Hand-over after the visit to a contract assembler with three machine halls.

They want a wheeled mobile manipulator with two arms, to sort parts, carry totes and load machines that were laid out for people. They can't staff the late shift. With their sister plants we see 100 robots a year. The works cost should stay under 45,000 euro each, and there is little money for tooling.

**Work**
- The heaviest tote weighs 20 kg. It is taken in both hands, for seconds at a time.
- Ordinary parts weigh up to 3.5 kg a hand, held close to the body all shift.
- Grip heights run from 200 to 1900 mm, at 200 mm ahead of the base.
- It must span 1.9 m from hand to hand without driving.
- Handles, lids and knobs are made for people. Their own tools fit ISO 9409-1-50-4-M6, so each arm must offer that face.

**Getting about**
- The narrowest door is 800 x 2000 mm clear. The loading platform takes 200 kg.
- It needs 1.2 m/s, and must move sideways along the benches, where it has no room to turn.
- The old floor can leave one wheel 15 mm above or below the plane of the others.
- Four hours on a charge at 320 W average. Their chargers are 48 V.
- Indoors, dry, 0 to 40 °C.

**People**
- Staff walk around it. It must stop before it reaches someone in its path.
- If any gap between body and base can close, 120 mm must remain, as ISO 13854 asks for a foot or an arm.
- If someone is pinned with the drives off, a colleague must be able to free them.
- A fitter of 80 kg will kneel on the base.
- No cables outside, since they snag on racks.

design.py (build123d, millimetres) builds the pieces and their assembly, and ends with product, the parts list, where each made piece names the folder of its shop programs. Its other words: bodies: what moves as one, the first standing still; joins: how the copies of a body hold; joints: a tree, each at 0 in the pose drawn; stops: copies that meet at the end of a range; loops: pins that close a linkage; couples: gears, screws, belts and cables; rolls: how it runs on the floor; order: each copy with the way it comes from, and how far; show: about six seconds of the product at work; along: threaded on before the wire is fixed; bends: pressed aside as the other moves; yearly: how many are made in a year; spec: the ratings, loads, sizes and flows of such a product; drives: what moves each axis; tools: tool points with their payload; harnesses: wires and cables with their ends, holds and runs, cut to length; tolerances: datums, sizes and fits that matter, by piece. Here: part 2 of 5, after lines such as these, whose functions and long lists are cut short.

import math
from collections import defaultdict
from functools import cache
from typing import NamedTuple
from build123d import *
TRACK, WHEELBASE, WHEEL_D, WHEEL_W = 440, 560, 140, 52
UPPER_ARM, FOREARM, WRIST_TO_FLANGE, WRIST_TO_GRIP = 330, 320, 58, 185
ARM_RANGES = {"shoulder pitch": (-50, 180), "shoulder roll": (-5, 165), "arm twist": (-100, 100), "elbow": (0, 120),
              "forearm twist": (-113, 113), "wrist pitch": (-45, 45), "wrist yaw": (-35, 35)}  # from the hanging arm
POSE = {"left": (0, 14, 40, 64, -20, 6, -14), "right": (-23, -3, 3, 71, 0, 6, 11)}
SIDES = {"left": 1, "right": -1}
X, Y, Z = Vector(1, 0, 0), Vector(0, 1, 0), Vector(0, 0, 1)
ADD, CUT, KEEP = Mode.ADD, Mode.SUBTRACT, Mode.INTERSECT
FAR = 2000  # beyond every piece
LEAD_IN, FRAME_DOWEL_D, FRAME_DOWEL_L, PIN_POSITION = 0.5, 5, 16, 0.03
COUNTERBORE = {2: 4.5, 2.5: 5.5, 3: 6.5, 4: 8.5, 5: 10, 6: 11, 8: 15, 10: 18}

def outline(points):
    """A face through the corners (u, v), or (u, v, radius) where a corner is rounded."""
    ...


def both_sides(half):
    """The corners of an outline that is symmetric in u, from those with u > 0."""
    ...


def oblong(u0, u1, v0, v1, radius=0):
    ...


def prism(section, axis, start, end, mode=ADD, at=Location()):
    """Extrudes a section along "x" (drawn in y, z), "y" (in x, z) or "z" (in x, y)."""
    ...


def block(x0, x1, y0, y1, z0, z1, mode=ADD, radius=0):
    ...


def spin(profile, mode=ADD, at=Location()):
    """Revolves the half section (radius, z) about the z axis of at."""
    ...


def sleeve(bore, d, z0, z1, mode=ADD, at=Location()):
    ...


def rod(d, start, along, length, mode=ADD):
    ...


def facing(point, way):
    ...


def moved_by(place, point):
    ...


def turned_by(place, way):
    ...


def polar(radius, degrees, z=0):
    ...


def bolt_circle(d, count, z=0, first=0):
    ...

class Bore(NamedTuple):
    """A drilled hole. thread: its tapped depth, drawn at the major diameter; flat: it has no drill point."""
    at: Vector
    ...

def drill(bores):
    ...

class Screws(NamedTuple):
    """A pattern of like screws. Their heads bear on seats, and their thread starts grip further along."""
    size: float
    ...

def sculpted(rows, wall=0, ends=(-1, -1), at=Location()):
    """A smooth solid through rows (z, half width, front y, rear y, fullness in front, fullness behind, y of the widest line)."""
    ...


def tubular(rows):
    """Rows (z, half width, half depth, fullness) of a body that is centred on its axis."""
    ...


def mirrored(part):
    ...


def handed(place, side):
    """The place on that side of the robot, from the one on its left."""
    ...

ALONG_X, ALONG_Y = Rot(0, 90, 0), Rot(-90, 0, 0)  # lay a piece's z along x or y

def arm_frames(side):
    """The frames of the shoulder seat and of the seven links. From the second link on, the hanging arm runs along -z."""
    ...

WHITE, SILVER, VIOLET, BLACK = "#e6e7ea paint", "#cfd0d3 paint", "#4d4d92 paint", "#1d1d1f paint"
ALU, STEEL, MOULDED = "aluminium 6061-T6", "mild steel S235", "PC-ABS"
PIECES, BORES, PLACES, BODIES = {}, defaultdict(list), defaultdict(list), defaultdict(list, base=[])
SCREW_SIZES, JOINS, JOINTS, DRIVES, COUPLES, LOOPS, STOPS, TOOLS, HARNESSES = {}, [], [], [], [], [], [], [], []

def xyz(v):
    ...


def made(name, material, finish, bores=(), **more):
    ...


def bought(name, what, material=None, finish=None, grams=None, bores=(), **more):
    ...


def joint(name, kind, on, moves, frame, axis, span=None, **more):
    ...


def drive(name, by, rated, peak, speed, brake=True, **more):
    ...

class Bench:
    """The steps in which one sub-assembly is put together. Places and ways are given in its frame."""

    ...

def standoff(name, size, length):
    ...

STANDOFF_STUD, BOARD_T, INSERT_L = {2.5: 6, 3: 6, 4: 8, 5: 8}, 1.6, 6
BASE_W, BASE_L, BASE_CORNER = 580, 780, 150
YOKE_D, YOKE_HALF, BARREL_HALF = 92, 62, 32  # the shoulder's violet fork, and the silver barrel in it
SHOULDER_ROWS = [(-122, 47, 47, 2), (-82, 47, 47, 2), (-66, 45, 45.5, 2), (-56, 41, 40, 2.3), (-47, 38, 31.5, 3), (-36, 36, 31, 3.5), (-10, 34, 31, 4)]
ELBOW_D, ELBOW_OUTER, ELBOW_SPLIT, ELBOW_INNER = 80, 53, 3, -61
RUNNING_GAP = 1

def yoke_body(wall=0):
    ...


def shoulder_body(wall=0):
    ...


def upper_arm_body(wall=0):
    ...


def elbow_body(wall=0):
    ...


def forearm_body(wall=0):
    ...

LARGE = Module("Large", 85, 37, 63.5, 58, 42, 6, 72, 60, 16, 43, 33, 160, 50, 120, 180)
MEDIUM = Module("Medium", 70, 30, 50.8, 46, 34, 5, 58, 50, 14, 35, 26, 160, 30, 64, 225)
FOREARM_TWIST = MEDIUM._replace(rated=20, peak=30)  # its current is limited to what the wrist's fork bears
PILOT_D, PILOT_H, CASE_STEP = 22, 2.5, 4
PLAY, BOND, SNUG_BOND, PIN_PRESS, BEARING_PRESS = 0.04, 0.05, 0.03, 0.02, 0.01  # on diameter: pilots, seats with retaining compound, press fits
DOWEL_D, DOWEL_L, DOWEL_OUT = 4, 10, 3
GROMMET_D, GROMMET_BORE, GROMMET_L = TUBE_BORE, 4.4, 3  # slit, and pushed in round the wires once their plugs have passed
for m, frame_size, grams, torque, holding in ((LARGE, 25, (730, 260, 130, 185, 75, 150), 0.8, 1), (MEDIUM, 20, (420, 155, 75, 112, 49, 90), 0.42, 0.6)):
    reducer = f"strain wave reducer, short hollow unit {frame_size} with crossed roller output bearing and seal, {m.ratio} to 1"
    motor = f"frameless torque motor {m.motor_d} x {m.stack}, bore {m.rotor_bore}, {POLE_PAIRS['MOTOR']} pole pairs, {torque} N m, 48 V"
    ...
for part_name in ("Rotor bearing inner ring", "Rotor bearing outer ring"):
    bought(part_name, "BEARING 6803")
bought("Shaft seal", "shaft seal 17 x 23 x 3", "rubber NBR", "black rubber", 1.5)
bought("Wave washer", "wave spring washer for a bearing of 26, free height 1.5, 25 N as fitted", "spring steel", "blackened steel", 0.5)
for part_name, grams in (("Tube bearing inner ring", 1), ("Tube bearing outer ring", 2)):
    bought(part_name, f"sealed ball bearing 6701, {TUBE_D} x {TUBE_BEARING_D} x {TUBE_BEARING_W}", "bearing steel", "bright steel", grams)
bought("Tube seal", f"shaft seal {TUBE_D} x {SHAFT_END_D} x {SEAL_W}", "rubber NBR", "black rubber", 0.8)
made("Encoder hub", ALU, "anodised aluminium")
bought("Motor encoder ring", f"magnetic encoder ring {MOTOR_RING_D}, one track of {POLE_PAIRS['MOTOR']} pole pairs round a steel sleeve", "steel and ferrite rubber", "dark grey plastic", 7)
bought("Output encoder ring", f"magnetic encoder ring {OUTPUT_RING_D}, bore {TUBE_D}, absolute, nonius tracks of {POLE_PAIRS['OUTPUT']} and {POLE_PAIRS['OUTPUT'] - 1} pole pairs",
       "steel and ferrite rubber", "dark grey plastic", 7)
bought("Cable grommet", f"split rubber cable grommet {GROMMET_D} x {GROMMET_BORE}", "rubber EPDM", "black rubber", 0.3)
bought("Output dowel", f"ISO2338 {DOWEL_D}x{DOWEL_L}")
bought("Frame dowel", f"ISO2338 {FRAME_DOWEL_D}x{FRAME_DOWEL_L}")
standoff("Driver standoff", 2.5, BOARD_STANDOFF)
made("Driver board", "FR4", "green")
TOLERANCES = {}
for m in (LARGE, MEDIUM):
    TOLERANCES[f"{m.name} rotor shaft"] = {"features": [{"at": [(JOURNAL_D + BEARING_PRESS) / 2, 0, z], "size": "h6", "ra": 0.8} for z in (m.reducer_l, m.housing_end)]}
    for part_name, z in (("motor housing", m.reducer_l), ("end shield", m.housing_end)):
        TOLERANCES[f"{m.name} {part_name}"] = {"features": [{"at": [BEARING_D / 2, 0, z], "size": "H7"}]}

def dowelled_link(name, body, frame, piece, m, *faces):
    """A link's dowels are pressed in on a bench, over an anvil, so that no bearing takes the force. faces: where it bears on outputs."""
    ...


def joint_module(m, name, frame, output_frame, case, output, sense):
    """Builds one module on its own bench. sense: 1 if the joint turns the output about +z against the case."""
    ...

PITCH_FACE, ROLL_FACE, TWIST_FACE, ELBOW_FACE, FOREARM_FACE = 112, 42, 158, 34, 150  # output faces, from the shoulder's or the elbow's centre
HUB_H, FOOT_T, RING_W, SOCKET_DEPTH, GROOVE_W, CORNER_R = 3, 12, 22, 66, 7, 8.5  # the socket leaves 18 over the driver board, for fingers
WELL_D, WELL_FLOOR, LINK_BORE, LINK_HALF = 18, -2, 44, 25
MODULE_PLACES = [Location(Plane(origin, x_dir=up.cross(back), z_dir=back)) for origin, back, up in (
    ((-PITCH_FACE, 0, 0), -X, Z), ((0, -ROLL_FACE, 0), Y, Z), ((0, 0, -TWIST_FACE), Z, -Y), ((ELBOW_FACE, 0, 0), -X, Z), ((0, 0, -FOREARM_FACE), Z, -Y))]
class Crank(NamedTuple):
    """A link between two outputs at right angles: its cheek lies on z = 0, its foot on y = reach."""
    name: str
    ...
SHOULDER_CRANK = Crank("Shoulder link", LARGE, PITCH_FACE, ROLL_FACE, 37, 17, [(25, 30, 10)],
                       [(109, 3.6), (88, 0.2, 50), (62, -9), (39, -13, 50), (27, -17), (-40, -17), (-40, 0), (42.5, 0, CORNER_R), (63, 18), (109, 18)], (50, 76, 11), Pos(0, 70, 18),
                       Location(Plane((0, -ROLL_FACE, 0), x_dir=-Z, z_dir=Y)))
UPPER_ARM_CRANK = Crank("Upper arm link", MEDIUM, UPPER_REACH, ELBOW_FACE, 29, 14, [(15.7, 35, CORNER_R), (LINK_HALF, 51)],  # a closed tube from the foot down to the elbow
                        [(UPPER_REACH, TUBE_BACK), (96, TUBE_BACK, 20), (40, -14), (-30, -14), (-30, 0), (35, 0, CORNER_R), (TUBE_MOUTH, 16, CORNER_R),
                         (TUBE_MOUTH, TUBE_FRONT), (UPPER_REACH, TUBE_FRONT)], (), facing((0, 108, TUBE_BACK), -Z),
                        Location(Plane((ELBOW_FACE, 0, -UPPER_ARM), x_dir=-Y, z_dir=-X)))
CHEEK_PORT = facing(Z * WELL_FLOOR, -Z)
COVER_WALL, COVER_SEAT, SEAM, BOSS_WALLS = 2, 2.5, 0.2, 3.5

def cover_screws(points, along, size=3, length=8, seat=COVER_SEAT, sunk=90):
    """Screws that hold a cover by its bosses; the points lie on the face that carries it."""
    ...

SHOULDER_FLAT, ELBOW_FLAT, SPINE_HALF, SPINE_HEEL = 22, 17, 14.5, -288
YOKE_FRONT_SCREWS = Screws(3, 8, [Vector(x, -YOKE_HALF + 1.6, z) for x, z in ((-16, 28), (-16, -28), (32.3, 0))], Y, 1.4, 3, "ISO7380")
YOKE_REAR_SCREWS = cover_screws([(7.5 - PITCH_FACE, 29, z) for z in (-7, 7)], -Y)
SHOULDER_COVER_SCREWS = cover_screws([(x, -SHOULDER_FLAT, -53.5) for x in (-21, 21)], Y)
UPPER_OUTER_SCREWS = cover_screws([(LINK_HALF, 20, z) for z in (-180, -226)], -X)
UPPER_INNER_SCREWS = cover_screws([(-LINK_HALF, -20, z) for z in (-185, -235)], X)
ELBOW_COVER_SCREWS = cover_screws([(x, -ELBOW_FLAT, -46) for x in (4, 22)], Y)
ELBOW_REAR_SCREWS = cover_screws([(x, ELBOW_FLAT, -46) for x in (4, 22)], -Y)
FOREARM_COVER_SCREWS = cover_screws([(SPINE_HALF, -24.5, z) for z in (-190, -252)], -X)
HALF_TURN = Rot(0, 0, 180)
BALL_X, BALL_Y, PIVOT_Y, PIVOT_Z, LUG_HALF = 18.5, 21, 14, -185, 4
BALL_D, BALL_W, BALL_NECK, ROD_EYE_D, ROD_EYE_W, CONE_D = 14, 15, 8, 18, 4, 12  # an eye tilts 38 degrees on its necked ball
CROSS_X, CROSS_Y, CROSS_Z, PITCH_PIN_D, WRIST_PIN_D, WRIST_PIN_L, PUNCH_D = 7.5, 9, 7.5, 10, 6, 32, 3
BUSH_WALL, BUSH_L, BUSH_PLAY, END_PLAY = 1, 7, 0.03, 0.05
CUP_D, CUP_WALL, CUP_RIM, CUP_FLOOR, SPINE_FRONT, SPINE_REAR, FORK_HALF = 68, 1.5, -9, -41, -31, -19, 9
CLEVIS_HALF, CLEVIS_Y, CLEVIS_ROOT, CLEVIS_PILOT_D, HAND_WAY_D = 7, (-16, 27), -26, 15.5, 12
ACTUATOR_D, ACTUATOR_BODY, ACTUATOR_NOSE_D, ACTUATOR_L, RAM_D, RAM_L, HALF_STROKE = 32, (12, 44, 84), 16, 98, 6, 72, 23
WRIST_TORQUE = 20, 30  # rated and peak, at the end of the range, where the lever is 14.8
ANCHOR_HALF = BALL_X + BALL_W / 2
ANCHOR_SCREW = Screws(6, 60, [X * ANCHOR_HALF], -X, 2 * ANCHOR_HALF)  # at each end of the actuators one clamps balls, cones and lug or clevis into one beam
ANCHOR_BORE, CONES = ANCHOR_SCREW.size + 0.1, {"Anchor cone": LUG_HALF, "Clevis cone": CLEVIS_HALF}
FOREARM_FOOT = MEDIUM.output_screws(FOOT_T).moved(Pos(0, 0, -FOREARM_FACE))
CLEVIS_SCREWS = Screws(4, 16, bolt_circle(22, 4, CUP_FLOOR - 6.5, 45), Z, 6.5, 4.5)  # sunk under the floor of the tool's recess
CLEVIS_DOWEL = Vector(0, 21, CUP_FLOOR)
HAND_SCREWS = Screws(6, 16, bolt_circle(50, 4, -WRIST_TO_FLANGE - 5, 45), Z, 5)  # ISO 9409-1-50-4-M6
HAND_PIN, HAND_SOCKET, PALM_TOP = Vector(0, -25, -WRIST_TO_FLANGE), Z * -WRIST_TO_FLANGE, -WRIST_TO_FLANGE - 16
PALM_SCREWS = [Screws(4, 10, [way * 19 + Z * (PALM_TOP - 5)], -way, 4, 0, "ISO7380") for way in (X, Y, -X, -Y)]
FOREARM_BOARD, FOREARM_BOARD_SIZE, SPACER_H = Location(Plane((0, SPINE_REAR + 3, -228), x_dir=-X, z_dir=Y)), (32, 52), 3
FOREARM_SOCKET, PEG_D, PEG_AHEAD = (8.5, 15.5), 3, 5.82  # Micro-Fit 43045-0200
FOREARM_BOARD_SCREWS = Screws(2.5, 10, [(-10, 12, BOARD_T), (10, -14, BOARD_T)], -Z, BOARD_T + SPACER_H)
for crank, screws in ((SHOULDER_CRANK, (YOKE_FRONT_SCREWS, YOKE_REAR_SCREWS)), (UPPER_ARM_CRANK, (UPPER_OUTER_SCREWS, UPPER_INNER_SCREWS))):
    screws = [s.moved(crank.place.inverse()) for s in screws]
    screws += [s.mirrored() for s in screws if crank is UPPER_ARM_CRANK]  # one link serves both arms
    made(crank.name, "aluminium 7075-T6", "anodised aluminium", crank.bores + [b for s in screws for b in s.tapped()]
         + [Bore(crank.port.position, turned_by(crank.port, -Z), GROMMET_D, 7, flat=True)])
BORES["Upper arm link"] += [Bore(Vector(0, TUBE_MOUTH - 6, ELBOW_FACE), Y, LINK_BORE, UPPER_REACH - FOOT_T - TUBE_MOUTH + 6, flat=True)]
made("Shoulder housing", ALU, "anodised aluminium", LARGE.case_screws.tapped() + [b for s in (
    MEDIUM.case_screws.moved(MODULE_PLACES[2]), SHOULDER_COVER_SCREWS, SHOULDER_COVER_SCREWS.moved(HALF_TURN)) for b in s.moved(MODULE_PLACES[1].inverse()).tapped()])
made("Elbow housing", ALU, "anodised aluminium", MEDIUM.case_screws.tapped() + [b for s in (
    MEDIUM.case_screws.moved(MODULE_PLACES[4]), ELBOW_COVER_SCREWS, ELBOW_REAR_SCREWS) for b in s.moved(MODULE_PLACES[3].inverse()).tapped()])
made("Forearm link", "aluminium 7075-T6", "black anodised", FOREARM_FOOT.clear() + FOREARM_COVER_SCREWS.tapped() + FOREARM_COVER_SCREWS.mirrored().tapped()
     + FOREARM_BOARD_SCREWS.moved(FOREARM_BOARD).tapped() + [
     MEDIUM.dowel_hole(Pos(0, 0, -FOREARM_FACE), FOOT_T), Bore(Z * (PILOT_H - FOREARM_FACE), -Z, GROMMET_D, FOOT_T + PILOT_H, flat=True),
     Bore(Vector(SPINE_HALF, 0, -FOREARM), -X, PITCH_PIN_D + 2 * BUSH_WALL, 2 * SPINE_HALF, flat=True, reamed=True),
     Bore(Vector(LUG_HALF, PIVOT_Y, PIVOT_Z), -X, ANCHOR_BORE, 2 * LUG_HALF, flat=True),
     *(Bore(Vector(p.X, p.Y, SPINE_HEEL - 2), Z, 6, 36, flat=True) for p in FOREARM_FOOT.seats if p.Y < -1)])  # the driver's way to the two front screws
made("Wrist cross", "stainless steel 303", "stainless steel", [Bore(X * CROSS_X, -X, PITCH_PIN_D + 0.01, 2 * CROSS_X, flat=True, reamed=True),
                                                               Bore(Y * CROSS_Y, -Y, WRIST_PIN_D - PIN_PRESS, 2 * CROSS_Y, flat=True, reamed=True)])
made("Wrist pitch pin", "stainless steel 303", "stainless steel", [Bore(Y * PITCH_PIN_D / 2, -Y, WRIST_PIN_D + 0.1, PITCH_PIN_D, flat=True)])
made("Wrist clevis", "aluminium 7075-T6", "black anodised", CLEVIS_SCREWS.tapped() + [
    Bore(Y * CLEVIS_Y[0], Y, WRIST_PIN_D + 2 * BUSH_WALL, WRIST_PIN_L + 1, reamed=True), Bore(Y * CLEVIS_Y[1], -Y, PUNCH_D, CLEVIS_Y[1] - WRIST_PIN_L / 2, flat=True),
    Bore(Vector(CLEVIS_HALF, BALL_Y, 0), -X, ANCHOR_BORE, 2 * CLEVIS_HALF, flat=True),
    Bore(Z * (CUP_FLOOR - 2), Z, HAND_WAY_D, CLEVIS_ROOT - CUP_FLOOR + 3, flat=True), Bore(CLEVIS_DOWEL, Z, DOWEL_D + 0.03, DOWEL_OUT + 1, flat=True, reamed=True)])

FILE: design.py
made("Wrist flange", ALU, "polished aluminium", CLEVIS_SCREWS.clear() + HAND_SCREWS.tapped(WRIST_TO_FLANGE + CUP_FLOOR) + [
    Bore(HAND_PIN, Z, 6, WRIST_TO_FLANGE + CUP_FLOOR, flat=True, reamed=True),
    Bore(Vector(0, CLEVIS_DOWEL.Y, -WRIST_TO_FLANGE), Z, DOWEL_D - PIN_PRESS, WRIST_TO_FLANGE + CUP_FLOOR, flat=True, reamed=True)])
made("Hand adapter", ALU, "anodised aluminium", HAND_SCREWS.clear() + [Bore(HAND_PIN - Z * 5, Z, 6 - PIN_PRESS, 5, flat=True, reamed=True)]
     + [b for s in PALM_SCREWS for b in s.clear(end=4.5)])
TOLERANCES["Wrist flange"] = {"features": [{"at": [r, 0, 3 - WRIST_TO_FLANGE], "size": fit} for r, fit in ((15.75, "H7"), (31.5, "h8"))]}
made("Forearm board", "FR4", "green")
made("Shoulder cover", MOULDED, SILVER)
made("Shoulder band", "PA12", VIOLET)
made("Upper arm band", "PA12", VIOLET)
for side in ("Left", "Right"):
    for part_name, finish in (("yoke front", VIOLET), ("yoke rear", VIOLET), ("upper arm outer", SILVER), ("upper arm inner", SILVER), ("elbow front", VIOLET), ("elbow rear", VIOLET)):
        made(f"{side} {part_name} cover", "PA12", finish)
    made(f"{side} forearm cover", MOULDED, SILVER)
# The motor lies round the long nut, with the thrust bearing ahead of it and brake, encoder and driver behind. 700 N ask 0.09 N m of it at 65 % in the screw;
# the wrist's rated torque at full speed asks 39 W of each actuator, for 96 W of supply.
ACTUATOR = (f"inverted roller screw linear actuator {ACTUATOR_D} mm, lead 0.5, with frameless motor 0.1 N m and ball eyes for 38 degrees, 48 V 2 A, 45 W, 700 N, 1500 N peak, 85 mm/s, "
            f"stroke {2 * HALF_STROKE}, with encoder, brake and CAN driver with torque-off and brake-release inputs")
bought("Wrist actuator", ACTUATOR, "aluminium and steel", "black anodised", 300)
bought("Wrist actuator rod", ACTUATOR, "steel", "bright steel", 22)
bought("Wrist actuator ball", ACTUATOR, "bearing steel", "bright steel", 8)
bought("Wrist pin", f"hardened dowel pin {WRIST_PIN_D} m6 x {WRIST_PIN_L}, steel, DIN 6325", "bearing steel", "ground steel", 7)
for part_name, d in (("Pitch bush", PITCH_PIN_D), ("Yaw bush", WRIST_PIN_D)):
    bought(part_name, f"wrapped flanged plain bush {d} x {d + 2 * BUSH_WALL} x {BUSH_L}, PTFE lined", "bronze", "bronze", 0.3 * d)
bought("Clevis dowel", f"ISO2338 {DOWEL_D}x{DOWEL_L}")
for part_name, half in CONES.items():
    bought(part_name, f"hardened conical rod end spacer {ANCHOR_SCREW.size} x {CONE_D} x {BALL_X - BALL_W / 2 - half:g}", "alloy steel", "blackened steel", 2.5)
bought("Anchor nut", "ISO7040 M6")
bought("Hand pin", "ISO2338 6x10")
bought("Board spacer", "spacer sleeve 2.7 x 5 x 3", "PA6", "white plastic", 0.1)


def hub(m, at=Location()):
    """The face that bears on a module's output, with its pilot."""
    pilot = (PILOT_D - PLAY) / 2
    spin([(0, -HUB_H), (m.output_d / 2 - 1, -HUB_H), (m.output_d / 2 - 1, 0), (pilot, 0), (pilot, PILOT_H - 0.3), (pilot - 0.3, PILOT_H), (0, PILOT_H)], at=at)


def teardrop(radius, half):
    """A round end about the origin that runs on tangents to the corners half (u > 0) and to their mirror images."""
    u, v = half[0][:2]
    tangent = polar(radius, math.degrees(math.atan2(v, u) - math.acos(radius / math.hypot(u, v))))
    with BuildSketch() as sketch:
        Circle(radius)
        add(outline(both_sides([(tangent.X, tangent.Y), *half])))
    return sketch.sketch


def keyhole(radius, end):
    """A round pocket for screw heads, with a cable groove along v."""
    with BuildSketch() as sketch:
        Circle(radius)
        with Locations((0, end / 2)):
            SlotOverall(end, GROOVE_W, rotation=90)
    return sketch.sketch


def slot(width, u, v0, v1):
    with BuildSketch() as sketch:
        with Locations((u, (v0 + v1) / 2)):
            SlotOverall(v1 - v0, width, rotation=90)
    return sketch.sketch


def crank_link(c):
    half, r = c.widths[-1][0], c.module.output_d / 2
    with BuildPart() as link:
        prism(c.side, "x", -c.cheek_r - 1, c.cheek_r + 1)
        prism(teardrop(c.cheek_r, [*c.widths, (half, c.reach)]), "z", -c.cheek_t - 1, 2 * c.offset, KEEP)
        if c.slot:
            prism(both_sides([(half, c.side[0][1]), (r, c.offset - 10, 20), (r, c.offset + r, 17)]), "y", c.reach - FOOT_T, c.reach - HUB_H)
            prism(slot(GROMMET_D + 1, 0, *c.slot[:2]), "z", -c.cheek_t, c.slot[2], CUT)
        hub(c.module)
        hub(c.module, c.foot)
        prism(keyhole(c.module.output_circle / 2 + c.module.output_screw, 64), "z", -c.cheek_t, 7 - c.cheek_t, CUT)
        rod(WELL_D, Z * WELL_FLOOR, -Z, c.cheek_t, CUT)  # room for the wires to bend
        drill(BORES[c.name])
    return link.part


def make_shoulder_link(): return crank_link(SHOULDER_CRANK)
def make_upper_arm_link(): return crank_link(UPPER_ARM_CRANK)


def seat(m, depth, at=Location()):
    """The H7 bore that centres a module's housing."""
    r, z = m.body_d / 2, m.flange_end
    spin([(0, z), (r + 0.3, z), (r, z + 0.3), (r, z + depth), (0, z + depth)], CUT, at)


def tee_housing(name, m, socket, stem, stem_foot, roof, flats=()):
    """A ring round one module, and below it a socket for the next."""
    top = socket.position.Y + MEDIUM.flange_end + SOCKET_DEPTH + roof
    with BuildSketch() as ring:
        Circle(m.d / 2)
        add(outline(oblong(-stem, stem, top - roof, 0)))
        fillet(ring.vertices().filter_by(lambda v: abs(abs(v.X) - stem) < 0.01 and top < v.Y < 0), CORNER_R)
    with BuildPart() as housing:
        sleeve(0, MEDIUM.d, MEDIUM.flange_end, MEDIUM.flange_end + SOCKET_DEPTH + roof, at=socket)
        for section, axis in (*flats, (oblong(stem, 60, stem_foot, 0, CORNER_R), "z"), (oblong(-60, -stem, stem_foot, 0, CORNER_R), "z")):
            prism(section, axis, -100, 100, CUT)
        prism(ring.sketch, "z", m.flange_end, m.flange_end + RING_W)
        seat(m, RING_W)
        seat(MEDIUM, SOCKET_DEPTH, socket)
        drill(BORES[name])
    return housing.part


def make_shoulder_housing():
    flats = [(oblong(-80, 0, ROLL_FACE + SHOULDER_FLAT, 100), "x"), (oblong(-80, 0, -20, ROLL_FACE - SHOULDER_FLAT), "x")]
    return tee_housing("Shoulder housing", LARGE, MODULE_PLACES[1].inverse() * MODULE_PLACES[2], 24, -51.5, 15, flats)


def make_elbow_housing():
    return tee_housing("Elbow housing", MEDIUM, MODULE_PLACES[3].inverse() * MODULE_PLACES[4], ELBOW_FLAT, -78, 8)


def make_forearm_link():
    top = -FOREARM_FACE - HUB_H
    with BuildPart() as link:
        prism([(SPINE_FRONT, top), (SPINE_FRONT, -268, 10), (-20, SPINE_HEEL), (-FORK_HALF, SPINE_HEEL, 7), (-FORK_HALF, -FOREARM - FORK_HALF, 8.5),
               (FORK_HALF, -FOREARM - FORK_HALF, 8.5), (FORK_HALF, 4 - FOREARM, 8), (6, 11 - FOREARM, 8), (6, -284, 10), (SPINE_REAR, -256, 10), (SPINE_REAR, top)],
              "x", -SPINE_HALF, SPINE_HALF)
        prism(both_sides([(CROSS_X + BUSH_WALL + END_PLAY, z - FOREARM, 5) for z in (-20, 24)]), "y", -20, 20, CUT)
        prism([(SPINE_FRONT, top), (SPINE_FRONT, -170), (SPINE_REAR, -170), (SPINE_REAR, top + HUB_H - FOOT_T), (23, top + HUB_H - FOOT_T), (23, top)], "x", -SPINE_HALF, SPINE_HALF)
        prism(both_sides([(SPINE_HALF, SPINE_FRONT), (23, -10, 20), (23, 23, 10)]), "z", -FOREARM_FACE - FOOT_T, top)
        prism([(SPINE_REAR, PIVOT_Z - 9), (PIVOT_Y + 7, PIVOT_Z - 9, 7), (PIVOT_Y + 7, PIVOT_Z + 9, 7), (SPINE_REAR, PIVOT_Z + 9)], "x", -LUG_HALF, LUG_HALF)  # carries the actuators
        hub(MEDIUM, Pos(0, 0, -FOREARM_FACE))
        drill(BORES["Forearm link"])
    return link.part


def make_wrist_cross():
    with BuildPart() as cross:
        Box(2 * CROSS_X, 2 * CROSS_Y, 2 * CROSS_Z)
        drill(BORES["Wrist cross"])
    return cross.part


def make_wrist_pitch_pin():
    r, c = PITCH_PIN_D / 2, LEAD_IN
    with BuildPart() as pin:
        spin([(0, -SPINE_HALF), (r - c, -SPINE_HALF), (r, c - SPINE_HALF), (r, SPINE_HALF - c), (r - c, SPINE_HALF), (0, SPINE_HALF)])
        drill(BORES["Wrist pitch pin"])
    return pin.part


def make_bush(d):
    with BuildPart() as bush:
        sleeve(d + BUSH_PLAY, d + 2 * BUSH_WALL, 0, BUSH_L)
        sleeve(d + BUSH_PLAY, d + 6, 0, BUSH_WALL)
    return bush.part


def make_wrist_clevis():
    pilot = (CLEVIS_PILOT_D - PLAY) / 2
    with BuildPart() as clevis:
        prism(both_sides([(12, CUP_FLOOR), (12, CLEVIS_ROOT), (CLEVIS_HALF, CLEVIS_ROOT), (CLEVIS_HALF, CLEVIS_HALF, 2.5)]), "y", *CLEVIS_Y)
        prism(both_sides([(CROSS_Y + BUSH_WALL + END_PLAY, z, 3.5) for z in (CLEVIS_ROOT, 20)]), "x", -15, 15, CUT)
        spin([(0, CUP_FLOOR), (pilot, CUP_FLOOR), (pilot, CUP_FLOOR - 1.7), (pilot - 0.3, CUP_FLOOR - 2), (0, CUP_FLOOR - 2)])
        drill(BORES["Wrist clevis"])
    return clevis.part


def make_wrist_flange():
    """Its tool face is ISO 9409-1-50-4-M6: 63 h8 outside, a recess of 31.5 H7 x 6, a pin hole of 6 H7."""
    r, face, bore = CUP_D / 2, -WRIST_TO_FLANGE, CLEVIS_PILOT_D / 2
    with BuildPart() as cup:
        spin([(HAND_WAY_D / 2, face + 6), (15.75, face + 6), (15.75, face + LEAD_IN), (15.75 + LEAD_IN, face), (31.5 - LEAD_IN, face), (31.5, face + LEAD_IN), (31.5, face + 6),
              (r + 1, face + 6), (r + 2, face + 7), (r + 2, face + 12), (r + 0.4, face + 13), (r + 0.4, face + 28), (r, face + 28.4), (r, CUP_RIM - 1), (r - 0.7, CUP_RIM),
              (r - CUP_WALL, CUP_RIM), (r - CUP_WALL, CUP_FLOOR), (bore, CUP_FLOOR), (bore, CUP_FLOOR - 2.5), (HAND_WAY_D / 2, CUP_FLOOR - 2.5)])
        drill(BORES["Wrist flange"])
    return cup.part


def make_hand_adapter():
    face, pilot = -WRIST_TO_FLANGE, 31.5 / 2 - PLAY  # so much play that pilot and pin go into any flange together
    with BuildPart() as adapter:
        spin([(14, face + 4), (pilot - LEAD_IN, face + 4), (pilot, face + 4 - LEAD_IN), (pilot, face), (31.5, face), (31.5, face - 5), (19, face - 5), (19, face - 26),
              (15 + LEAD_IN, face - 26), (15, face - 26 + LEAD_IN), (15, face - 14), (14, face - 14)])
        drill(BORES["Hand adapter"])
    return adapter.part


def flat_board(size, screws, *pegs):
    with BuildPart() as board:
        block(-size[0] / 2, size[0] / 2, -size[1] / 2, size[1] / 2, 0, BOARD_T, radius=2)
        drill(screws.clear(end=BOARD_T, d=screws.size + 0.2) + [Bore(peg, Z, PEG_D, BOARD_T, flat=True) for peg in pegs])
    return board.part


def make_forearm_board(): return flat_board(FOREARM_BOARD_SIZE, FOREARM_BOARD_SCREWS, Vector(FOREARM_SOCKET) + Y * PEG_AHEAD)


def ball_eye():
    rod(ROD_EYE_D, X * -ROD_EYE_W / 2, X, ROD_EYE_W)
    Sphere(BALL_D / 2 + 0.04, rotation=(0, 90, 0), mode=CUT)


def make_wrist_actuator():
    (tail, shoulder, front), r, nose, bore = ACTUATOR_BODY, ACTUATOR_D / 2, ACTUATOR_NOSE_D / 2, RAM_D / 2 + 0.05
    with BuildPart() as case:
        spin([(0, 7.5), (1.9, 7.5), (1.9, 9.5), (5, tail), (r, tail, 1), (r, shoulder), (r - 2, front, 1), (nose, front), (nose, ACTUATOR_L), (bore, ACTUATOR_L), (bore, 40), (0, 40)])
        ball_eye()
    return case.part


def make_wrist_actuator_rod():
    with BuildPart() as ram:
        spin([(0, -RAM_L), (RAM_D / 2, -RAM_L), (RAM_D / 2, -13), (1.9, -9.5), (1.9, -7.5), (0, -7.5)])
        ball_eye()
    return ram.part


def make_wrist_actuator_ball():
    with BuildPart() as ball:
        Sphere(BALL_D / 2)
        Cylinder(BALL_NECK / 2, BALL_W)
        Hole((ANCHOR_SCREW.size + BUSH_PLAY) / 2)
    return ball.part


def make_cone(name):
    high, bore = BALL_X - BALL_W / 2 - CONES[name], ANCHOR_BORE / 2
    with BuildPart() as cone:
        spin([(bore, 0), (CONE_D / 2, 0), (CONE_D / 2, 1.5), (BALL_NECK / 2, high), (bore, high)])
    return cone.part


def make_anchor_nut():
    with BuildPart() as nut:
        prism([tuple(p)[:2] for p in bolt_circle(10 * 1.155, 6)], "z", 0, 5.2)
        rod(9.4, (0, 0, 0), Z, 7)
        Hole(ANCHOR_SCREW.size / 2, 7)
    return nut.part


# ---------------------------------------------------------------- arm covers
SHOULDER_BAND, UPPER_ARM_BAND, BAND_BORE, BAND_D = (-117, -111), (-141, -128), 92.4, 94.6  # raised rings beside the twist joint; each half comes off with its cover
SHOULDER_SEAM_Z, FOREARM_DIMPLES = -80, [(2, -198, 10), (-22, -122, 4)]  # y, z, diameter
WRIST_NOTCH = both_sides([(41, -FOREARM), (29, -300, 12), (27, -278, 12)])


def bosses(s, walls=BOSS_WALLS):
    r, high = (COUNTERBORE[s.size] + walls) / 2, s.grip + s.sunk
    return [spin([(0, 0), (r, 0), (r + s.draft * high, high), (0, high)], Mode.PRIVATE, facing(Vector(p) + s.along * s.grip, -s.along)) for p in s.seats]


def creases(body, least=15):
    """The edges at which two faces meet at more than this angle."""
    def sharp(edge):
        normals = [face.normal_at(edge @ 0.5) for face in body.faces() if any(edge.is_same(side) for side in face.edges())]
        return len(normals) == 2 and normals[0].get_angle(normals[1]) > least

    return body.edges().filter_by(sharp)


def hollowed(body, wall, *screw_sets, more=(), rounded=None, roots=False):
    """Adds a body less its room. Bosses stand from its wall to the faces that carry it. rounded: picks the room's corners that get half a wall of radius. roots: so do the bosses' roots."""
    room, posts = body(wall), [boss for s in screw_sets for boss in bosses(s)]
    if rounded:
        room = room.fillet(wall / 2, creases(room).filter_by(rounded))
    left = room.cut(*posts, *more) if posts else room
    if roots:
        left = left.fillet(wall / 2, new_edges(room, *posts, combined=left))
    add(body())
    add(left, mode=CUT)


def keep_side(way, start=SEAM / 2):
    with Locations(facing(way * start, way)):
        Box(FAR, FAR, FAR, align=(Align.CENTER, Align.CENTER, Align.MIN), mode=KEEP)


@cache
def yoke_cover(front):
    screws, reach = YOKE_FRONT_SCREWS if front else YOKE_REAR_SCREWS, BARREL_HALF + RUNNING_GAP
    with BuildPart() as cover:
        hollowed(yoke_body, COVER_WALL, screws)
        keep_side(-screws.along)
        rod(YOKE_D + 2, Y * -reach, Y, 2 * reach, CUT)
        prism([(-30, -12), (-44, -16), (-75, -50), (-75, -70), (60, -70), (60, 60), (-26, 60)], "y", -reach, reach, CUT)  # swing of the upper arm
        drill(screws.clear())
    return cover.part


def make_left_yoke_front_cover(): return yoke_cover(True)
def make_left_yoke_rear_cover(): return yoke_cover(False)
def make_right_yoke_front_cover(): return mirrored(yoke_cover(True))
def make_right_yoke_rear_cover(): return mirrored(yoke_cover(False))


def make_shoulder_cover():
    with BuildPart() as cover:
        hollowed(shoulder_body, COVER_WALL, SHOULDER_COVER_SCREWS)
        keep_side(-Y)
        sleeve(BAND_BORE - 0.1, 100, -130, SHOULDER_BAND[1], CUT)
        spin([(SHOULDER_ROWS[0][1] + rise, SHOULDER_SEAM_Z + z) for rise, z in ((-0.5, 0), (1, -1.5), (1, 1.5))], CUT)
        drill(SHOULDER_COVER_SCREWS.clear())
    return cover.part


def half_band(span):
    with BuildPart() as half:
        sleeve(BAND_BORE, BAND_D, *span)
        keep_side(-Y)
    return half.part


def make_shoulder_band(): return half_band(SHOULDER_BAND)
def make_upper_arm_band(): return half_band(UPPER_ARM_BAND)


@cache
def upper_arm_cover(outer):
    screws = UPPER_OUTER_SCREWS if outer else UPPER_INNER_SCREWS
    with BuildPart() as cover:
        hollowed(upper_arm_body, COVER_WALL, screws)
        keep_side(-screws.along)
        rod(ELBOW_D + 2 * RUNNING_GAP, (ELBOW_SPLIT + RUNNING_GAP / 2, 0, -UPPER_ARM), -X, 70, CUT)
        sleeve(BAND_BORE - 0.1, 100, UPPER_ARM_BAND[0], -110, CUT)
        drill(screws.clear())
    return cover.part


@cache
def elbow_cover(front):
    screws = ELBOW_COVER_SCREWS if front else ELBOW_REAR_SCREWS
    with BuildPart() as cover:
        hollowed(elbow_body, COVER_WALL, screws)
        keep_side(-screws.along)
        rod(ELBOW_D + 2 * RUNNING_GAP, (ELBOW_SPLIT - RUNNING_GAP / 2, 0, 0), X, 70, CUT)
        drill(screws.clear())
    return cover.part


@cache
def make_left_forearm_cover():
    with BuildPart() as cover:
        hollowed(forearm_body, COVER_WALL, FOREARM_COVER_SCREWS)
        keep_side(X)
        prism(WRIST_NOTCH, "y", -60, 60, CUT)
        for y, z, d in FOREARM_DIMPLES:
            add(rod(d, (0, y, z), X, 60, Mode.PRIVATE) - forearm_body(0.5), mode=CUT)
        drill(FOREARM_COVER_SCREWS.clear())
    return cover.part


def make_left_upper_arm_outer_cover(): return upper_arm_cover(True)
def make_left_upper_arm_inner_cover(): return upper_arm_cover(False)
def make_left_elbow_front_cover(): return elbow_cover(True)
def make_left_elbow_rear_cover(): return elbow_cover(False)
def make_right_upper_arm_outer_cover(): return mirrored(upper_arm_cover(True))
def make_right_upper_arm_inner_cover(): return mirrored(upper_arm_cover(False))
def make_right_elbow_front_cover(): return mirrored(elbow_cover(True))
def make_right_elbow_rear_cover(): return mirrored(elbow_cover(False))
def make_right_forearm_cover(): return mirrored(make_left_forearm_cover())


# ---------------------------------------------------------------- hands: bought units, with their drives inside
HAND = "five-finger robot hand with 11 self-locking servo actuators and encoders, 48 V, CAN, 10 kg hook grip"
PALM_ROWS = [(-168, 15, 44, 7), (-140, 17, 44, 6), (-115, 19, 41, 4.5), (-98, 20, 31, 3), (-86, 20, 21, 2)]
HAND_BACK = [(39, -159, 1), (37, -118, 0), (20, -97, -1)]  # y, z, the way of its bevel
KNUCKLE_X, KNUCKLE_Z, FINGER_PITCH, FINGER_W, PHALANX, FINGERTIP = 5, -178, 22, 18, 40, 40
FINGERS = {"index": -1.5, "middle": -0.5, "ring": 0.5, "little": 1.5}
CURL = {"left": (60, 44), "right": (34, 42)}
THUMB_ROOT, THUMB_REACH, THUMB_POSE = Vector(-14, -36, -110), 24, {"left": (42, 52, 42), "right": (62, 22, 36)}
THUMB_ROWS = [(-30, 10.5, -6, 10, 3, 3, 1), (-18, 14, -7, 13.5, 3, 3, 2), (-3, 13.5, -5, 12.5, 3, 3, 3)]  # the cover of its drive
for side in ("Left", "Right"):
    bought(f"{side} palm", HAND, "aluminium and polymer", SILVER, 480, [b for s in PALM_SCREWS for b in s.tapped()])
bought("Finger", HAND, "aluminium and polymer", WHITE, 18)
bought("Thumb", HAND, "aluminium and polymer", SILVER, 24)
bought("Fingertip", HAND, "aluminium with a rubber pad", WHITE, 12)
bought("Thumb base", HAND, "aluminium and polymer", SILVER, 30)


def knuckle(at):
    """A tongue with its pin, about the y axis of at; it stands out along -z."""
    prism(both_sides([(6, -6, 5.9), (6, 14)]), "y", -4, 4, at=at)
    rod(4, moved_by(at, Y * (-FINGER_W / 2)), turned_by(at, Y), FINGER_W)


def finger_root():
    block(-12, 12, -4.1, 4.1, -9, 12, CUT)
    rod(4.1, Y * -FINGER_W, Y, 2 * FINGER_W, CUT)


@cache
def make_left_palm():
    face = -WRIST_TO_FLANGE
    with BuildPart() as palm:
        add(sculpted(tubular(PALM_ROWS)))
        loft([Plane.YZ.offset(x) * outline(both_sides([(y - bevel, z + k * bevel, 6) for y, z, k in HAND_BACK])) for x, bevel in ((11, 0), (21.5, 3))])  # cover of the drives
        prism(stadium(-43, 43, 9, PALM_ROWS[0][0] + 3), "x", 8, 18)  # knuckle bar
        for y in range(-35, 36, 10):
            rod(4, (18, y, PALM_ROWS[0][0] + 3), -X, 1, CUT)  # its screw heads
        sleeve(43, 45, face - 30.4, face - 29.6, CUT)  # seam of the cuff
        spin([(0, HAND_SOCKET.Z), (8, HAND_SOCKET.Z), (8, PALM_TOP), (14.97, PALM_TOP), (14.97, face - 26), (22, face - 26, 2), (22, face - 34, 2), (0, face - 34)])
        drill(BORES["Left palm"])
        for k in FINGERS.values():
            knuckle(Pos(KNUCKLE_X, k * FINGER_PITCH, KNUCKLE_Z))
        prism([(-50, -70), (THUMB_ROOT.X + 12, -70), (THUMB_ROOT.X + 12, THUMB_ROOT.Y + 12, 11), (-50, THUMB_ROOT.Y + 12)], "z", THUMB_ROOT.Z - 12.1, THUMB_ROOT.Z + 12.1, CUT)
        rod(6, THUMB_ROOT - Z * 18, Z, 28)
    return palm.part


def make_right_palm(): return mirrored(make_left_palm())


def make_finger():
    with BuildPart() as finger:
        prism(both_sides([(7, 9.5 - PHALANX, 2), (8.5, -12), (8.5, 8.5, 8.4)]), "y", -FINGER_W / 2, FINGER_W / 2)
        block(-9, 9, -FINGER_W / 2 - 0.3, FINGER_W / 2 + 0.3, -PHALANX, 10, KEEP, 6)
        knuckle(Pos(0, 0, -PHALANX))
        finger_root()
    return finger.part


def make_thumb():
    with BuildPart() as thumb:
        add(make_finger())
        add(sculpted(THUMB_ROWS))
        finger_root()
    return thumb.part


def make_fingertip():
    with BuildPart() as tip:
        spin([(0, -FINGERTIP), (7, -FINGERTIP, 6.5), (9.2, -8), (9.2, 9, 8.5), (0, 9)])
        finger_root()
    return tip.part


def make_thumb_base():
    with BuildPart() as base:
        prism(both_sides([(10, 9.5 - THUMB_REACH, 3), (11, 11, 10.5)]), "z", -12, 12)
        knuckle(THUMB_KNUCKLE)
        rod(6.1, Z * -12, Z, 22.1, CUT)
    return base.part


THUMB_KNUCKLE = Location(Plane((0, -THUMB_REACH, 0), x_dir=Z, z_dir=Y))


def fit_hand(bench, side):
    aside = Bench(f"{side} hand adapter", bench.body, bench.frame)
    aside.put("Hand pin", Pos(HAND_PIN - Z * 5), Z, 10, join=(aside.put("Hand adapter"), "press"))
    bench.mount(aside, -Z, 40)
    bench.screw(HAND_SCREWS)
    palm = bench.copy(f"{side.title()} palm")
    parts = [palm]

    def link(name, piece, on, carrier, place, axis, span, now, torque):
        parts.append(bench.copy(piece, handed(place, side), name))
        joint(name, "hinge", on, name, bench.frame * handed(place, side), axis * SIDES[side], [end - now for end in span])
        drive(name, (carrier, parts[-1]), torque, 2 * torque, 180)
        return name, parts[-1]

    def digit(name, root, place, first, second, spans, piece="Finger"):
        place *= Rot(0, first, 0)
        root = link(f"{side} {name} knuckle", piece, *root, place, Y, spans[0], first, 1.5)
        link(f"{side} {name} tip", "Fingertip", *root, place * Pos(0, 0, -PHALANX) * Rot(0, second, 0), Y, spans[1], second, 0.8)

    for name, k in FINGERS.items():
        digit(name, (bench.body, palm), Pos(KNUCKLE_X, k * FINGER_PITCH, KNUCKLE_Z), *CURL[side], ((0, 85), (0, 90)))
    swing, *bend = THUMB_POSE[side]
    place = Pos(THUMB_ROOT) * Rot(0, 0, -swing)
    digit("thumb", link(f"{side} thumb swing", "Thumb base", bench.body, palm, place, -Z, (0, 90), swing, 1.5), place * THUMB_KNUCKLE, *bend, ((0, 70), (0, 80)), "Thumb")
    bench.step(parts, -Z)
    bench.screw(*PALM_SCREWS)
    return palm


# ---------------------------------------------------------------- an arm, from the shoulder outward
ARM_BODIES = ("yoke", "shoulder", "upper arm", "elbow", "forearm", "cross", "hand")
OUTPUT_PLACES = [SHOULDER_CRANK.place * SHOULDER_CRANK.foot, SHOULDER_CRANK.place, UPPER_ARM_CRANK.place * UPPER_ARM_CRANK.foot, UPPER_ARM_CRANK.place, Pos(0, 0, -FOREARM_FACE)]
ARM_AXES = (-X, -Y, -Z, -X, -Z, -X, -Y)  # in the left arm's frames

def build_arm(side):
    sign, frames = SIDES[side], arm_frames(side)
    names = [f"{side} {name}" for name in ARM_RANGES]
    bodies = ["torso", *(f"{side} {name}" for name in ARM_BODIES)]
    axes = [Vector(a.X, sign * a.Y, sign * a.Z) for a in ARM_AXES]
    for k, span in enumerate(ARM_RANGES.values()):
        joint(names[k], "hinge", bodies[k], bodies[k + 1], frames[k + 1], axes[k], [end - POSE[side][k] for end in span])
    arm = Bench(f"{side} arm", "torso")
    torso, yoke, shoulder, upper, elbow, fore, cross, hand = (arm.on(body, frame) for body, frame in zip(bodies, frames))
    arm.frames, arm.modules, arm.grips, arm.laid = frames, [], {}, []
    for k, m in enumerate((LARGE, LARGE, MEDIUM, MEDIUM, FOREARM_TWIST)):
        case, output = (k + 1, k) if k % 2 else (k, k + 1)
        frame = frames[case] * handed(MODULE_PLACES[k], side)
        sense = round(turned_by(frame, Z).dot(turned_by(frames[k + 1], axes[k]))) * (output - case)
        arm.modules.append(joint_module(m, names[k], frame, frames[output] * handed(OUTPUT_PLACES[k], side), bodies[case], bodies[output], sense))

    def insert(bench, k):
        here = bench.on(bench.body, arm.modules[k].frame)
        here.mount(arm.modules[k], -Z, 80)
        return here.screw(arm.modules[k].size.case_screws)

    def close_board(bench, k, aside=-Y):
        module = arm.modules[k]
        module.grommet = bench.on(module.body, module.frame).grommet(Pos(0, 0, module.size.board_z + BOARD_T), module.board, aside)

    def crank(bench, c):
        here = bench.on(bench.body, bench.frame * handed(c.place, side))
        unit = dowelled_link(f"{side} {c.name.lower()} unit", here.body, here.frame, c.name, c.module, Location(), c.foot)
        here.link = unit.link
        here.mount(unit, -Y, 30)
        here.screw(c.foot_screws, travel=c.reach + 40)
        return here

    def close_crank(here, c, k):
        arm.laid.append(here.screw(c.cheek_screws))
        arm.grips[k], arm.grips[k + 1] = (here.grommet(port, here.link) for port in (c.port, CHEEK_PORT))
        close_board(here, k + 1, -Y - X * sign)

    def cover(bench, piece, screws, place=Location(), flip=False, band=None):
        screws = (screws.mirrored() if flip else screws).moved(place)
        copy = bench.put(piece, place, -screws.along, 75)
        bench.screw(screws)
        if band:
            bench.put(band, Location(Plane((0, 0, 0), x_dir=screws.along.cross(Z), z_dir=Z)), -screws.along, 60, join=(copy, "glue"))

    torso.put("Shoulder mount", handed(MODULE_PLACES[0], side))
    insert(torso, 0)
    cheek = crank(yoke, SHOULDER_CRANK)
    unit = Bench(f"{side} shoulder unit", shoulder.body, frames[2])
    unit.put("Shoulder housing", handed(MODULE_PLACES[1], side))
    insert(unit, 1)
    arm.laid.append(insert(unit, 2))
    close_board(unit, 2)
    for place in (Location(), HALF_TURN):
        cover(unit, "Shoulder cover", SHOULDER_COVER_SCREWS, place, band="Shoulder band")
    cheek.mount(unit, Z, 5.8, Y * -110)
    close_crank(cheek, SHOULDER_CRANK, 0)
    close_board(cheek, 0)
    cheek = crank(upper, UPPER_ARM_CRANK)
    unit = Bench(f"{side} elbow unit", elbow.body, frames[4])
    unit.put("Elbow housing", handed(MODULE_PLACES[3], side))
    insert(unit, 3)
    arm.laid.append(insert(unit, 4))
    cover(unit, f"{side.title()} elbow front cover", ELBOW_COVER_SCREWS, flip=sign < 0)  # later it comes off with the elbow straight
    cheek.mount(unit, Z, 10)
    close_crank(cheek, UPPER_ARM_CRANK, 2)

    def bushes(bench, piece, host, centre, axis, half, out):
        for way in (axis, -axis):
            copy = bench.put(piece, facing(centre + way * (half + END_PLAY), way), path=[xyz(turned_by(bench.frame, move)) for move in (-way * BUSH_L, out * 25)])
            JOINS.append([copy, host, "press"])

    unit = dowelled_link(f"{side} forearm unit", fore.body, frames[5], "Forearm link", MEDIUM, OUTPUT_PLACES[4])
    arm.spine = unit.link
    bushes(unit, "Pitch bush", arm.spine, Z * -FOREARM, X, CROSS_X, -Z)
    fore.mount(unit, -Z, 20)
    fore.screw(FOREARM_FOOT, aside=Y * 70)
    fore.step([fore.copy("Board spacer", FOREARM_BOARD * Pos(x, y, -SPACER_H)) for x, y, _ in FOREARM_BOARD_SCREWS.seats], Y, 10)
    arm.board = fore.put("Forearm board", FOREARM_BOARD, Y)
    arm.laid.append(fore.screw(FOREARM_BOARD_SCREWS.moved(FOREARM_BOARD)))
    arm.grips[4] = fore.grommet(facing(Z * -(FOREARM_FACE + FOOT_T), -Z), arm.spine, X)
    close_board(fore, 4)
    block_copy = cross.put("Wrist cross", way=-Z, travel=25)
    cross.put("Wrist pitch pin", ALONG_X, X)
    unit = Bench(f"{side} clevis unit", hand.body, frames[7])
    arm.clevis = unit.put("Wrist clevis")
    bushes(unit, "Yaw bush", arm.clevis, Vector(), Y, CROSS_Y, Z)
    hand.mount(unit, -Z, 25)
    cross.put("Wrist pin", facing(Y * -WRIST_PIN_L / 2, Y), -Y, join=(block_copy, "press"))
    arm.actuators = []
    for k, x in enumerate((BALL_X, -BALL_X)):
        name = f"{side} wrist actuator {'AB'[k]}"
        top, low = frames[5] * Pos(x, PIVOT_Y, PIVOT_Z), frames[7] * Pos(x, BALL_Y, 0)
        line = low.position - top.position
        frame = Location(Plane(top.position, x_dir=line.cross(turned_by(top, X)).cross(line), z_dir=line))
        here = arm.on(name)
        parts = here.step([here.copy("Wrist actuator", frame), here.copy("Wrist actuator rod", frame * Pos(0, 0, line.length), name + " rod"),
                           here.copy("Wrist actuator ball", top * ALONG_X, fore.body), here.copy("Wrist actuator ball", low * ALONG_X, hand.body)], turned_by(top, Y))
        joint(name, "ball", fore.body, name, frame, Z, (-6, 6))
        joint(name + " stroke", "slide", name, name + " rod", frame * Pos(0, 0, ACTUATOR_L), Z, (-HALF_STROKE, HALF_STROKE))
        LOOPS.append({"between": [name + " rod", hand.body], "type": "ball", "at": xyz(low.position), "axis": xyz(turned_by(low, X))})
        drive(names[5 + k], parts[:2], *WRIST_TORQUE, 225, **{"with": names[6 - k]})
        arm.actuators.append((parts[0], frame))
    for bench, place, (cone, half) in zip((fore, hand), (Pos(0, PIVOT_Y, PIVOT_Z), Pos(0, BALL_Y, 0)), CONES.items()):
        here = bench.on(bench.body, bench.frame * place)
        here.step([here.copy(cone, facing(X * k * half, X * k)) for k in (1, -1)], Y, 25)
        here.screw(ANCHOR_SCREW)
        here.put("Anchor nut", facing(X * -ANCHOR_HALF, -X), -X, 15)
    unit = Bench(f"{side} flange unit", hand.body, frames[7])
    unit.put("Clevis dowel", Pos(CLEVIS_DOWEL + Z * (DOWEL_OUT - DOWEL_L)), Z, 45, join=(unit.put("Wrist flange"), "press"))
    hand.mount(unit, -Z, 60)
    arm.laid.append(hand.screw(CLEVIS_SCREWS))
    arm.palm = fit_hand(hand, side)
    TOOLS.append({"on": arm.palm, "at": xyz(moved_by(frames[7], Z * -WRIST_TO_GRIP)), "payload_kg": 10})

    cover(fore, "Left forearm cover", FOREARM_COVER_SCREWS)
    cover(fore, "Right forearm cover", FOREARM_COVER_SCREWS, flip=True)
    for bench, piece, screws in ((elbow, "elbow rear", ELBOW_REAR_SCREWS), (upper, "upper arm inner", UPPER_INNER_SCREWS), (upper, "upper arm outer", UPPER_OUTER_SCREWS)):
        cover(bench, f"{side.title()} {piece} cover", screws, flip=sign < 0, band="Upper arm band" if bench is upper else None)
    for piece, screws in (("front", YOKE_FRONT_SCREWS), ("rear", YOKE_REAR_SCREWS)):
        cover(yoke, f"{side.title()} yoke {piece} cover", screws, flip=sign < 0)
    return arm


# ---------------------------------------------------------------- base frame and wheels
PLATE_T, BAY_T, BAY_BEND, BEAM_GAP = 9.53, 3.04, 5, 15.88  # stock plate
FLOOR_Z, DECK_UNDER = 42, 180
FLOOR_TOP, DECK_TOP = FLOOR_Z + PLATE_T, DECK_UNDER + PLATE_T
BEAM_Z = DECK_TOP + BEAM_GAP
BEAM_TOP = BEAM_Z + PLATE_T
TUB_X, TUB_Y, BAY_X, BAY_Y, NOSE_Y = 134, 330, 283, 160, 357
STEER_FACE, STEER_D, STEER_FLANGE_D, STEER_FLANGE_T, STEER_MOTOR_D, STEER_TOP, HUB_FACE, WHEEL_WELL = 165, 72, 88, 8, 62, 262, 28, 5
ROCKER_Z, ROCKER_PIN_D, ROCKER_BUSH_D, LUG_T, BEAM_HALF = 230, 16, 18, 15, 50
ROCKER_SWING, ROCKER_BUFFER_X, ROCKER_BUFFER_H = 2.6, 150, 10  # one wheel may stand 20 higher or lower than the other three
BATTERY_W, BATTERY_L, BATTERY_H = 240, 440, 105
DOCK, DOCK_SIZE, DOCK_PINS = Pos(-35, TUB_Y - BATTERY_L, FLOOR_TOP), (80, 26, 70), [(x, 0, 50) for x in (-30, 30)]
BOARD_RISE, SHELL_INSET = 10, 17
WHEEL_CRANK = Crank("Wheel bracket", MEDIUM, STEER_FACE - WHEEL_D / 2, HUB_FACE, 30, 16, [(21, 50, 30)], oblong(-35, 92, -16, -3), (56, 81, 0),
                    facing((0, STEER_FACE - WHEEL_D / 2 - FOOT_T + WHEEL_WELL, HUB_FACE), -Y),
                    Location(Plane((-HUB_FACE, 0, WHEEL_D / 2), x_dir=Y, z_dir=X)))
STEER_SCREWS = Screws(5, 16, bolt_circle(78, 4, BEAM_TOP, 45), -Z, PLATE_T)
BEAM_SCREWS = Screws(8, 35, [(0, y, BEAM_TOP) for y in (-30, 30)], -Z, PLATE_T + BEAM_GAP)
BEAM_PADS = [Pos(x, -WHEELBASE / 2, 0) for x in (-140, 140)]
BEAM_LUG_SCREWS = Screws(6, 35, [(x, 0, ROCKER_Z + 13) for x in (-20, 20)], -Z, ROCKER_Z + 13 - BEAM_TOP)
DECK_LUG_SCREWS = Screws(6, 65, [(x, 0, ROCKER_Z + 15) for x in (-20, 20)], -Z, ROCKER_Z + 15 - DECK_TOP)
BEAM_LUG_Y, DECK_LUG_Y = BEAM_HALF + 1 - LUG_T / 2, BEAM_HALF + 1.1 + LUG_T / 2
BATTERY_SCREWS = Screws(5, 12, [(x * (TUB_X - PLATE_T / 2), TUB_Y + 3, 115) for x in (-1, 1)], -Y, 3)
DOCK_SCREWS = Screws(5, 20, [(x, -DOCK_SIZE[1] / 2, -PLATE_T) for x in (-30, 30)], Z, PLATE_T, 0, "ISO7380")
NOSE_SCREWS = cover_screws([(x, -TUB_Y, FLOOR_Z + PLATE_T / 2) for x in (-90, 90)], Y, 4, 12, 3, 30)
COWL_SCREWS = Screws(4, 16, [(x, SHELL_INSET - BASE_L / 2, DECK_UNDER) for x in (-130, -50, 50, 130)], Z, PLATE_T)
SIDE_SCREWS = Screws(4, 16, [(BASE_W / 2 - SHELL_INSET, y, DECK_UNDER) for y in (-195, -175, 175, 195)], Z, PLATE_T)
FOOT_SCREWS = Screws(10, 30, [(x, y, DECK_TOP + 19.05) for x in (-113, 113) for y in (25, 65, 105, 145)], -Z, 19.05)
POWER_BOARD, POWER_BOARD_SIZE = Pos(0, -105, DECK_TOP + BOARD_RISE), (240, 150)
POWER_BOARD_SCREWS = Screws(3, 6, [(x, y, BOARD_T) for x in (-115, 0, 115) for y in (-70, 0, 70)], -Z, BOARD_T)
BATTERY_WAY = Vector(-23, -207, 0)
# A plate on posts carries the roof, and a person who kneels on it; its lid closes the hatch under the deck panel
ROOF_POST, ROOF_POST_FLATS, BEARER_T, BEARER_HALF, BEARER_Y = 145, 8, 4.76, 230, (-234, 210)
BEARER_Z = DECK_TOP + ROOF_POST
BEARER_TOP = BEARER_Z + BEARER_T
ROOF_POSTS = {"front": (0, -225), "column": (0, -15), "front left": (185, -222), "front right": (-185, -222), "hatch left": (131, -140), "hatch right": (-131, -140),
              "middle left": (200, -12), "middle right": (-205, 48), "rear left": (178, 192), "rear right": (-178, 192)}
BEARER_SCREWS = Screws(5, 12, [(*at, BEARER_TOP) for at in ROOF_POSTS.values()], -Z, BEARER_T, 0, "ISO7380")
HATCH_HALF, HATCH_Y, HATCH_R, HATCH_LEDGE, LID_GAP = 92, (-195, -35), 15, 12, 2  # over the fuses
LID_SCREWS = Screws(3, 8, [(k * (HATCH_HALF - 7), sum(HATCH_Y) / 2, BEARER_TOP + BEARER_T) for k in (1, -1)], -Z, BEARER_T, 0, "ISO7380")


class Unit(NamedTuple):
    """A bought box on a foot plate. Its sockets are (x, y, width, depth), in its top."""
    what: str
    size: tuple
    grams: float
    finish: str
    places: list
    sockets: tuple = ()
    screw: float = 4

    @property
    def screws(self):
        return Screws(self.screw, 10, [(0, k * (self.size[1] / 2 + self.screw + 1), 3) for k in (-1, 1)], -Z, 3)


HUNG, QUARTERS = Pos(0, 0, DECK_UNDER) * Rot(0, 180, 0), ((1, -1), (-1, -1), (-1, 1), (1, 1))
LIDARS = (0, -332, 90), (65, 332, 90), (266, -226, 0), (-266, -226, 0)  # x, y, turn: ahead, beside the rocker's lug, and in each front wheel arch for its flank
UNITS = {
    "Computer": Unit("embedded computer 275 TOPS with 1 TB drive, 24 V 60 W", (110, 110, 72), 1580, "grey anodised aluminium", [Pos(198, -130, DECK_TOP)],
                     [(-44, 45, 8, 8), (38, 45, 15, 13), *((x, 45, 9, 4) for x in (-24, -10, 4, 18)), *((x, -45, 9, 4) for x in (-24, -38))]),
    "Motion controller": Unit("motion controller with Ethernet switch, 4 terminated CAN buses, inertial unit and sensor inputs, 24 V 15 W", (100, 150, 36), 620, "black anodised",
                              [Pos(205, 90, DECK_TOP)], [(31, -60, 15, 13), (-30, -50, 26, 8)]),
    "Converter": Unit("DC-DC converter 48 V to 24 V, 240 W", (74, 100, 32), 480, "aluminium", [Pos(-205, 120, DECK_TOP)], [(20, -35, 8, 8)]),
    "Safety relay": Unit("configurable safety relay 24 V with inputs for a two-channel stop, a guard loop and two 8k2 safety edges, monitored reset and feedback input, "
                         "three safety outputs (one on-delayed) and a break contact", (45, 90, 60), 240, "yellow plastic", [Pos(-205, -20, DECK_TOP)], [(0, -25, 28, 6), (0, 30, 14, 6)]),
    "Contactor": Unit("DC contactor 48 V 100 A with mirror contact, coil 24 V", (50, 56, 58), 350, "black plastic", [Pos(x, -135, DECK_TOP) for x in (-170, -228)],
                      [(8, -13, 22, 11), (8, 18, 10, 5)]),
    "Shunt regulator": Unit("shunt regulator with brake resistor 8 ohm, on at 57 V, 400 W for 5 s", (40, 80, 30), 180, "black anodised", [Pos(-256, -20, DECK_TOP)], [(0, -25, 8, 8)]),
    "Lidar": Unit("2D lidar scanner, 12 m, USB, 5 V 2 W, with switchable guard fields and a field contact", (36, 36, 20), 60, "black plastic",
                  [Pos(x, y) * HUNG * Rot(0, 0, turn) for x, y, turn in LIDARS], screw=3),
    "Floor sensor": Unit("multi-zone time-of-flight floor sensor, fan of 100 degrees, 2 m, 24 V, CAN", (16, 18, 23), 12, "grey plastic",
                         [Pos(x * 222, y * 341, 0) * Rot(0, 0, math.degrees(math.atan2(-y, -x))) * HUNG for x, y in QUARTERS], screw=3),
}
FLOOR_LOOK = 11
for part_name, unit in UNITS.items():
    bought(part_name, unit.what, "electronics", unit.finish, unit.grams, unit.screws.clear())

made("Floor plate", STEEL, BLACK, NOSE_SCREWS.tapped() + NOSE_SCREWS.moved(HALF_TURN).tapped() + DOCK_SCREWS.moved(DOCK).clear())
made("Frame wall", STEEL, BLACK, BATTERY_SCREWS.moved(Pos(PLATE_T / 2 - TUB_X, 0, 0)).tapped()[1:])
made("Side bay", STEEL, BLACK)
made("Deck plate", STEEL, BLACK, [b for s in (
    FOOT_SCREWS, *(BEAM_SCREWS.moved(p) for p in BEAM_PADS), *(DECK_LUG_SCREWS.moved(Pos(0, WHEELBASE / 2 + k * DECK_LUG_Y, 0)) for k in (-1, 1)),
    POWER_BOARD_SCREWS.moved(POWER_BOARD * Pos(0, 0, -BOARD_RISE)), BEARER_SCREWS.moved(Pos(0, 0, -ROOF_POST)),
    *(u.screws.moved(p) for u in UNITS.values() for p in u.places)) for b in s.tapped(PLATE_T)]
    + [b for s in (COWL_SCREWS, SIDE_SCREWS) for b in s.clear() + s.moved(HALF_TURN).clear()]
    + [Bore(p.position, Z, d, PLATE_T, flat=True) for name, d in (("Lidar", 16), ("Floor sensor", 13)) for p in UNITS[name].places])
made("Axle beam", STEEL, BLACK, [b for k in (-1, 1) for b in STEER_SCREWS.moved(Pos(k * TRACK / 2, 0, 0)).clear()
                                 + BEAM_LUG_SCREWS.moved(Pos(0, k * BEAM_LUG_Y, 0)).tapped(PLATE_T) + BEAM_SCREWS.moved(Pos(k * BEAM_PADS[1].position.X, 0, 0)).clear()])
made("Beam pad", STEEL, BLACK, BEAM_SCREWS.clear(PLATE_T))
made("Beam lug", ALU, "anodised aluminium", BEAM_LUG_SCREWS.clear() + [Bore(Vector(0, LUG_T / 2, ROCKER_Z), -Y, ROCKER_PIN_D - PIN_PRESS, LUG_T, flat=True, reamed=True)])
made("Deck lug", ALU, "anodised aluminium", DECK_LUG_SCREWS.clear() + [Bore(Vector(0, LUG_T / 2, ROCKER_Z), -Y, ROCKER_BUSH_D, LUG_T, flat=True, reamed=True)])
made("Wheel bracket", ALU, BLACK, WHEEL_CRANK.bores + [Bore(WHEEL_CRANK.port.position - Y * WHEEL_WELL, Y, WELL_D, WHEEL_WELL, flat=True)])
made("Underbody end", MOULDED, BLACK)
OUTPUT_FACE = MEDIUM.output_holes + [Bore(Vector(), Z, PILOT_D, 3.5, flat=True)]
STEERING = "hollow steering servo actuator 48 V 100 W, 50 to 1, 25 N m, with crossed roller bearing, absolute encoder, CAN driver with torque-off input, and loop-through sockets"
# A harder brake would tip the robot with its load out.
HUB_MOTOR = "hub servo motor 140 mm with polyurethane tyre, 48 V 150 W, 7 N m, with brake 3.5 N m, encoder and CAN driver with torque-off and brake-release inputs"
bought("Steering actuator", STEERING, "aluminium and steel", BLACK, 1150, STEER_SCREWS.tapped(STEER_FLANGE_T))
bought("Steering output", STEERING, "steel", "blackened steel", 200, OUTPUT_FACE)
bought("Hub motor", HUB_MOTOR, "steel and copper", BLACK, 1250, OUTPUT_FACE)
bought("Wheel", HUB_MOTOR, "polyurethane on aluminium", "#2b2b2d rubber", 1350)
bought("Rocker pin", f"ISO2338 {ROCKER_PIN_D}x{2 * LUG_T}")
bought("Rocker bush", "wrapped plain bush 16 x 18 x 15", "bronze", "bronze", 6)
bought("Rocker buffer", f"rubber buffer pad 30 x {ROCKER_BUFFER_H}", "rubber NR", "black rubber", 8)
bought("Battery", "lithium iron phosphate battery 48 V 30 Ah, 15 cells, with protection board, thermistor, 40 A fuse and switch input", "cells in a steel case", "dark grey paint", 14000,
       BATTERY_SCREWS.clear())
bought("Battery dock", "floating blind-mate connector in a bracket, 2 poles 60 V 75 A and 2 signal pins", "PA6", "black plastic", 130, DOCK_SCREWS.tapped())
made("Power board", "FR4", "green")
standoff("Board standoff", 3, BOARD_RISE)
standoff("Roof post", BEARER_SCREWS.size, ROOF_POST)
made("Roof bearer", ALU, "anodised aluminium", BEARER_SCREWS.clear() + LID_SCREWS.tapped(BEARER_T))
made("Hatch lid", ALU, "anodised aluminium", LID_SCREWS.clear())


def make_floor_plate():
    quarter = [(TUB_X + 2, -TUB_Y), (TUB_X + 2, -BAY_Y - 3, 6), (BAY_X + 2, -BAY_Y - 3, 10)]
    with BuildPart() as plate:
        prism(both_sides(quarter + [(p[0], -p[1], *p[2:]) for p in reversed(quarter)]), "z", FLOOR_Z, FLOOR_TOP)
        drill(BORES["Floor plate"])
    return plate.part


def make_frame_wall():
    with BuildPart() as wall:
        block(-PLATE_T / 2, PLATE_T / 2, -TUB_Y, TUB_Y, FLOOR_TOP, DECK_UNDER)
        prism(oblong(-120, 120, FLOOR_TOP + 25, DECK_UNDER - 25, 20), "x", -PLATE_T, PLATE_T, CUT)
        drill(BORES["Frame wall"])
    return wall.part
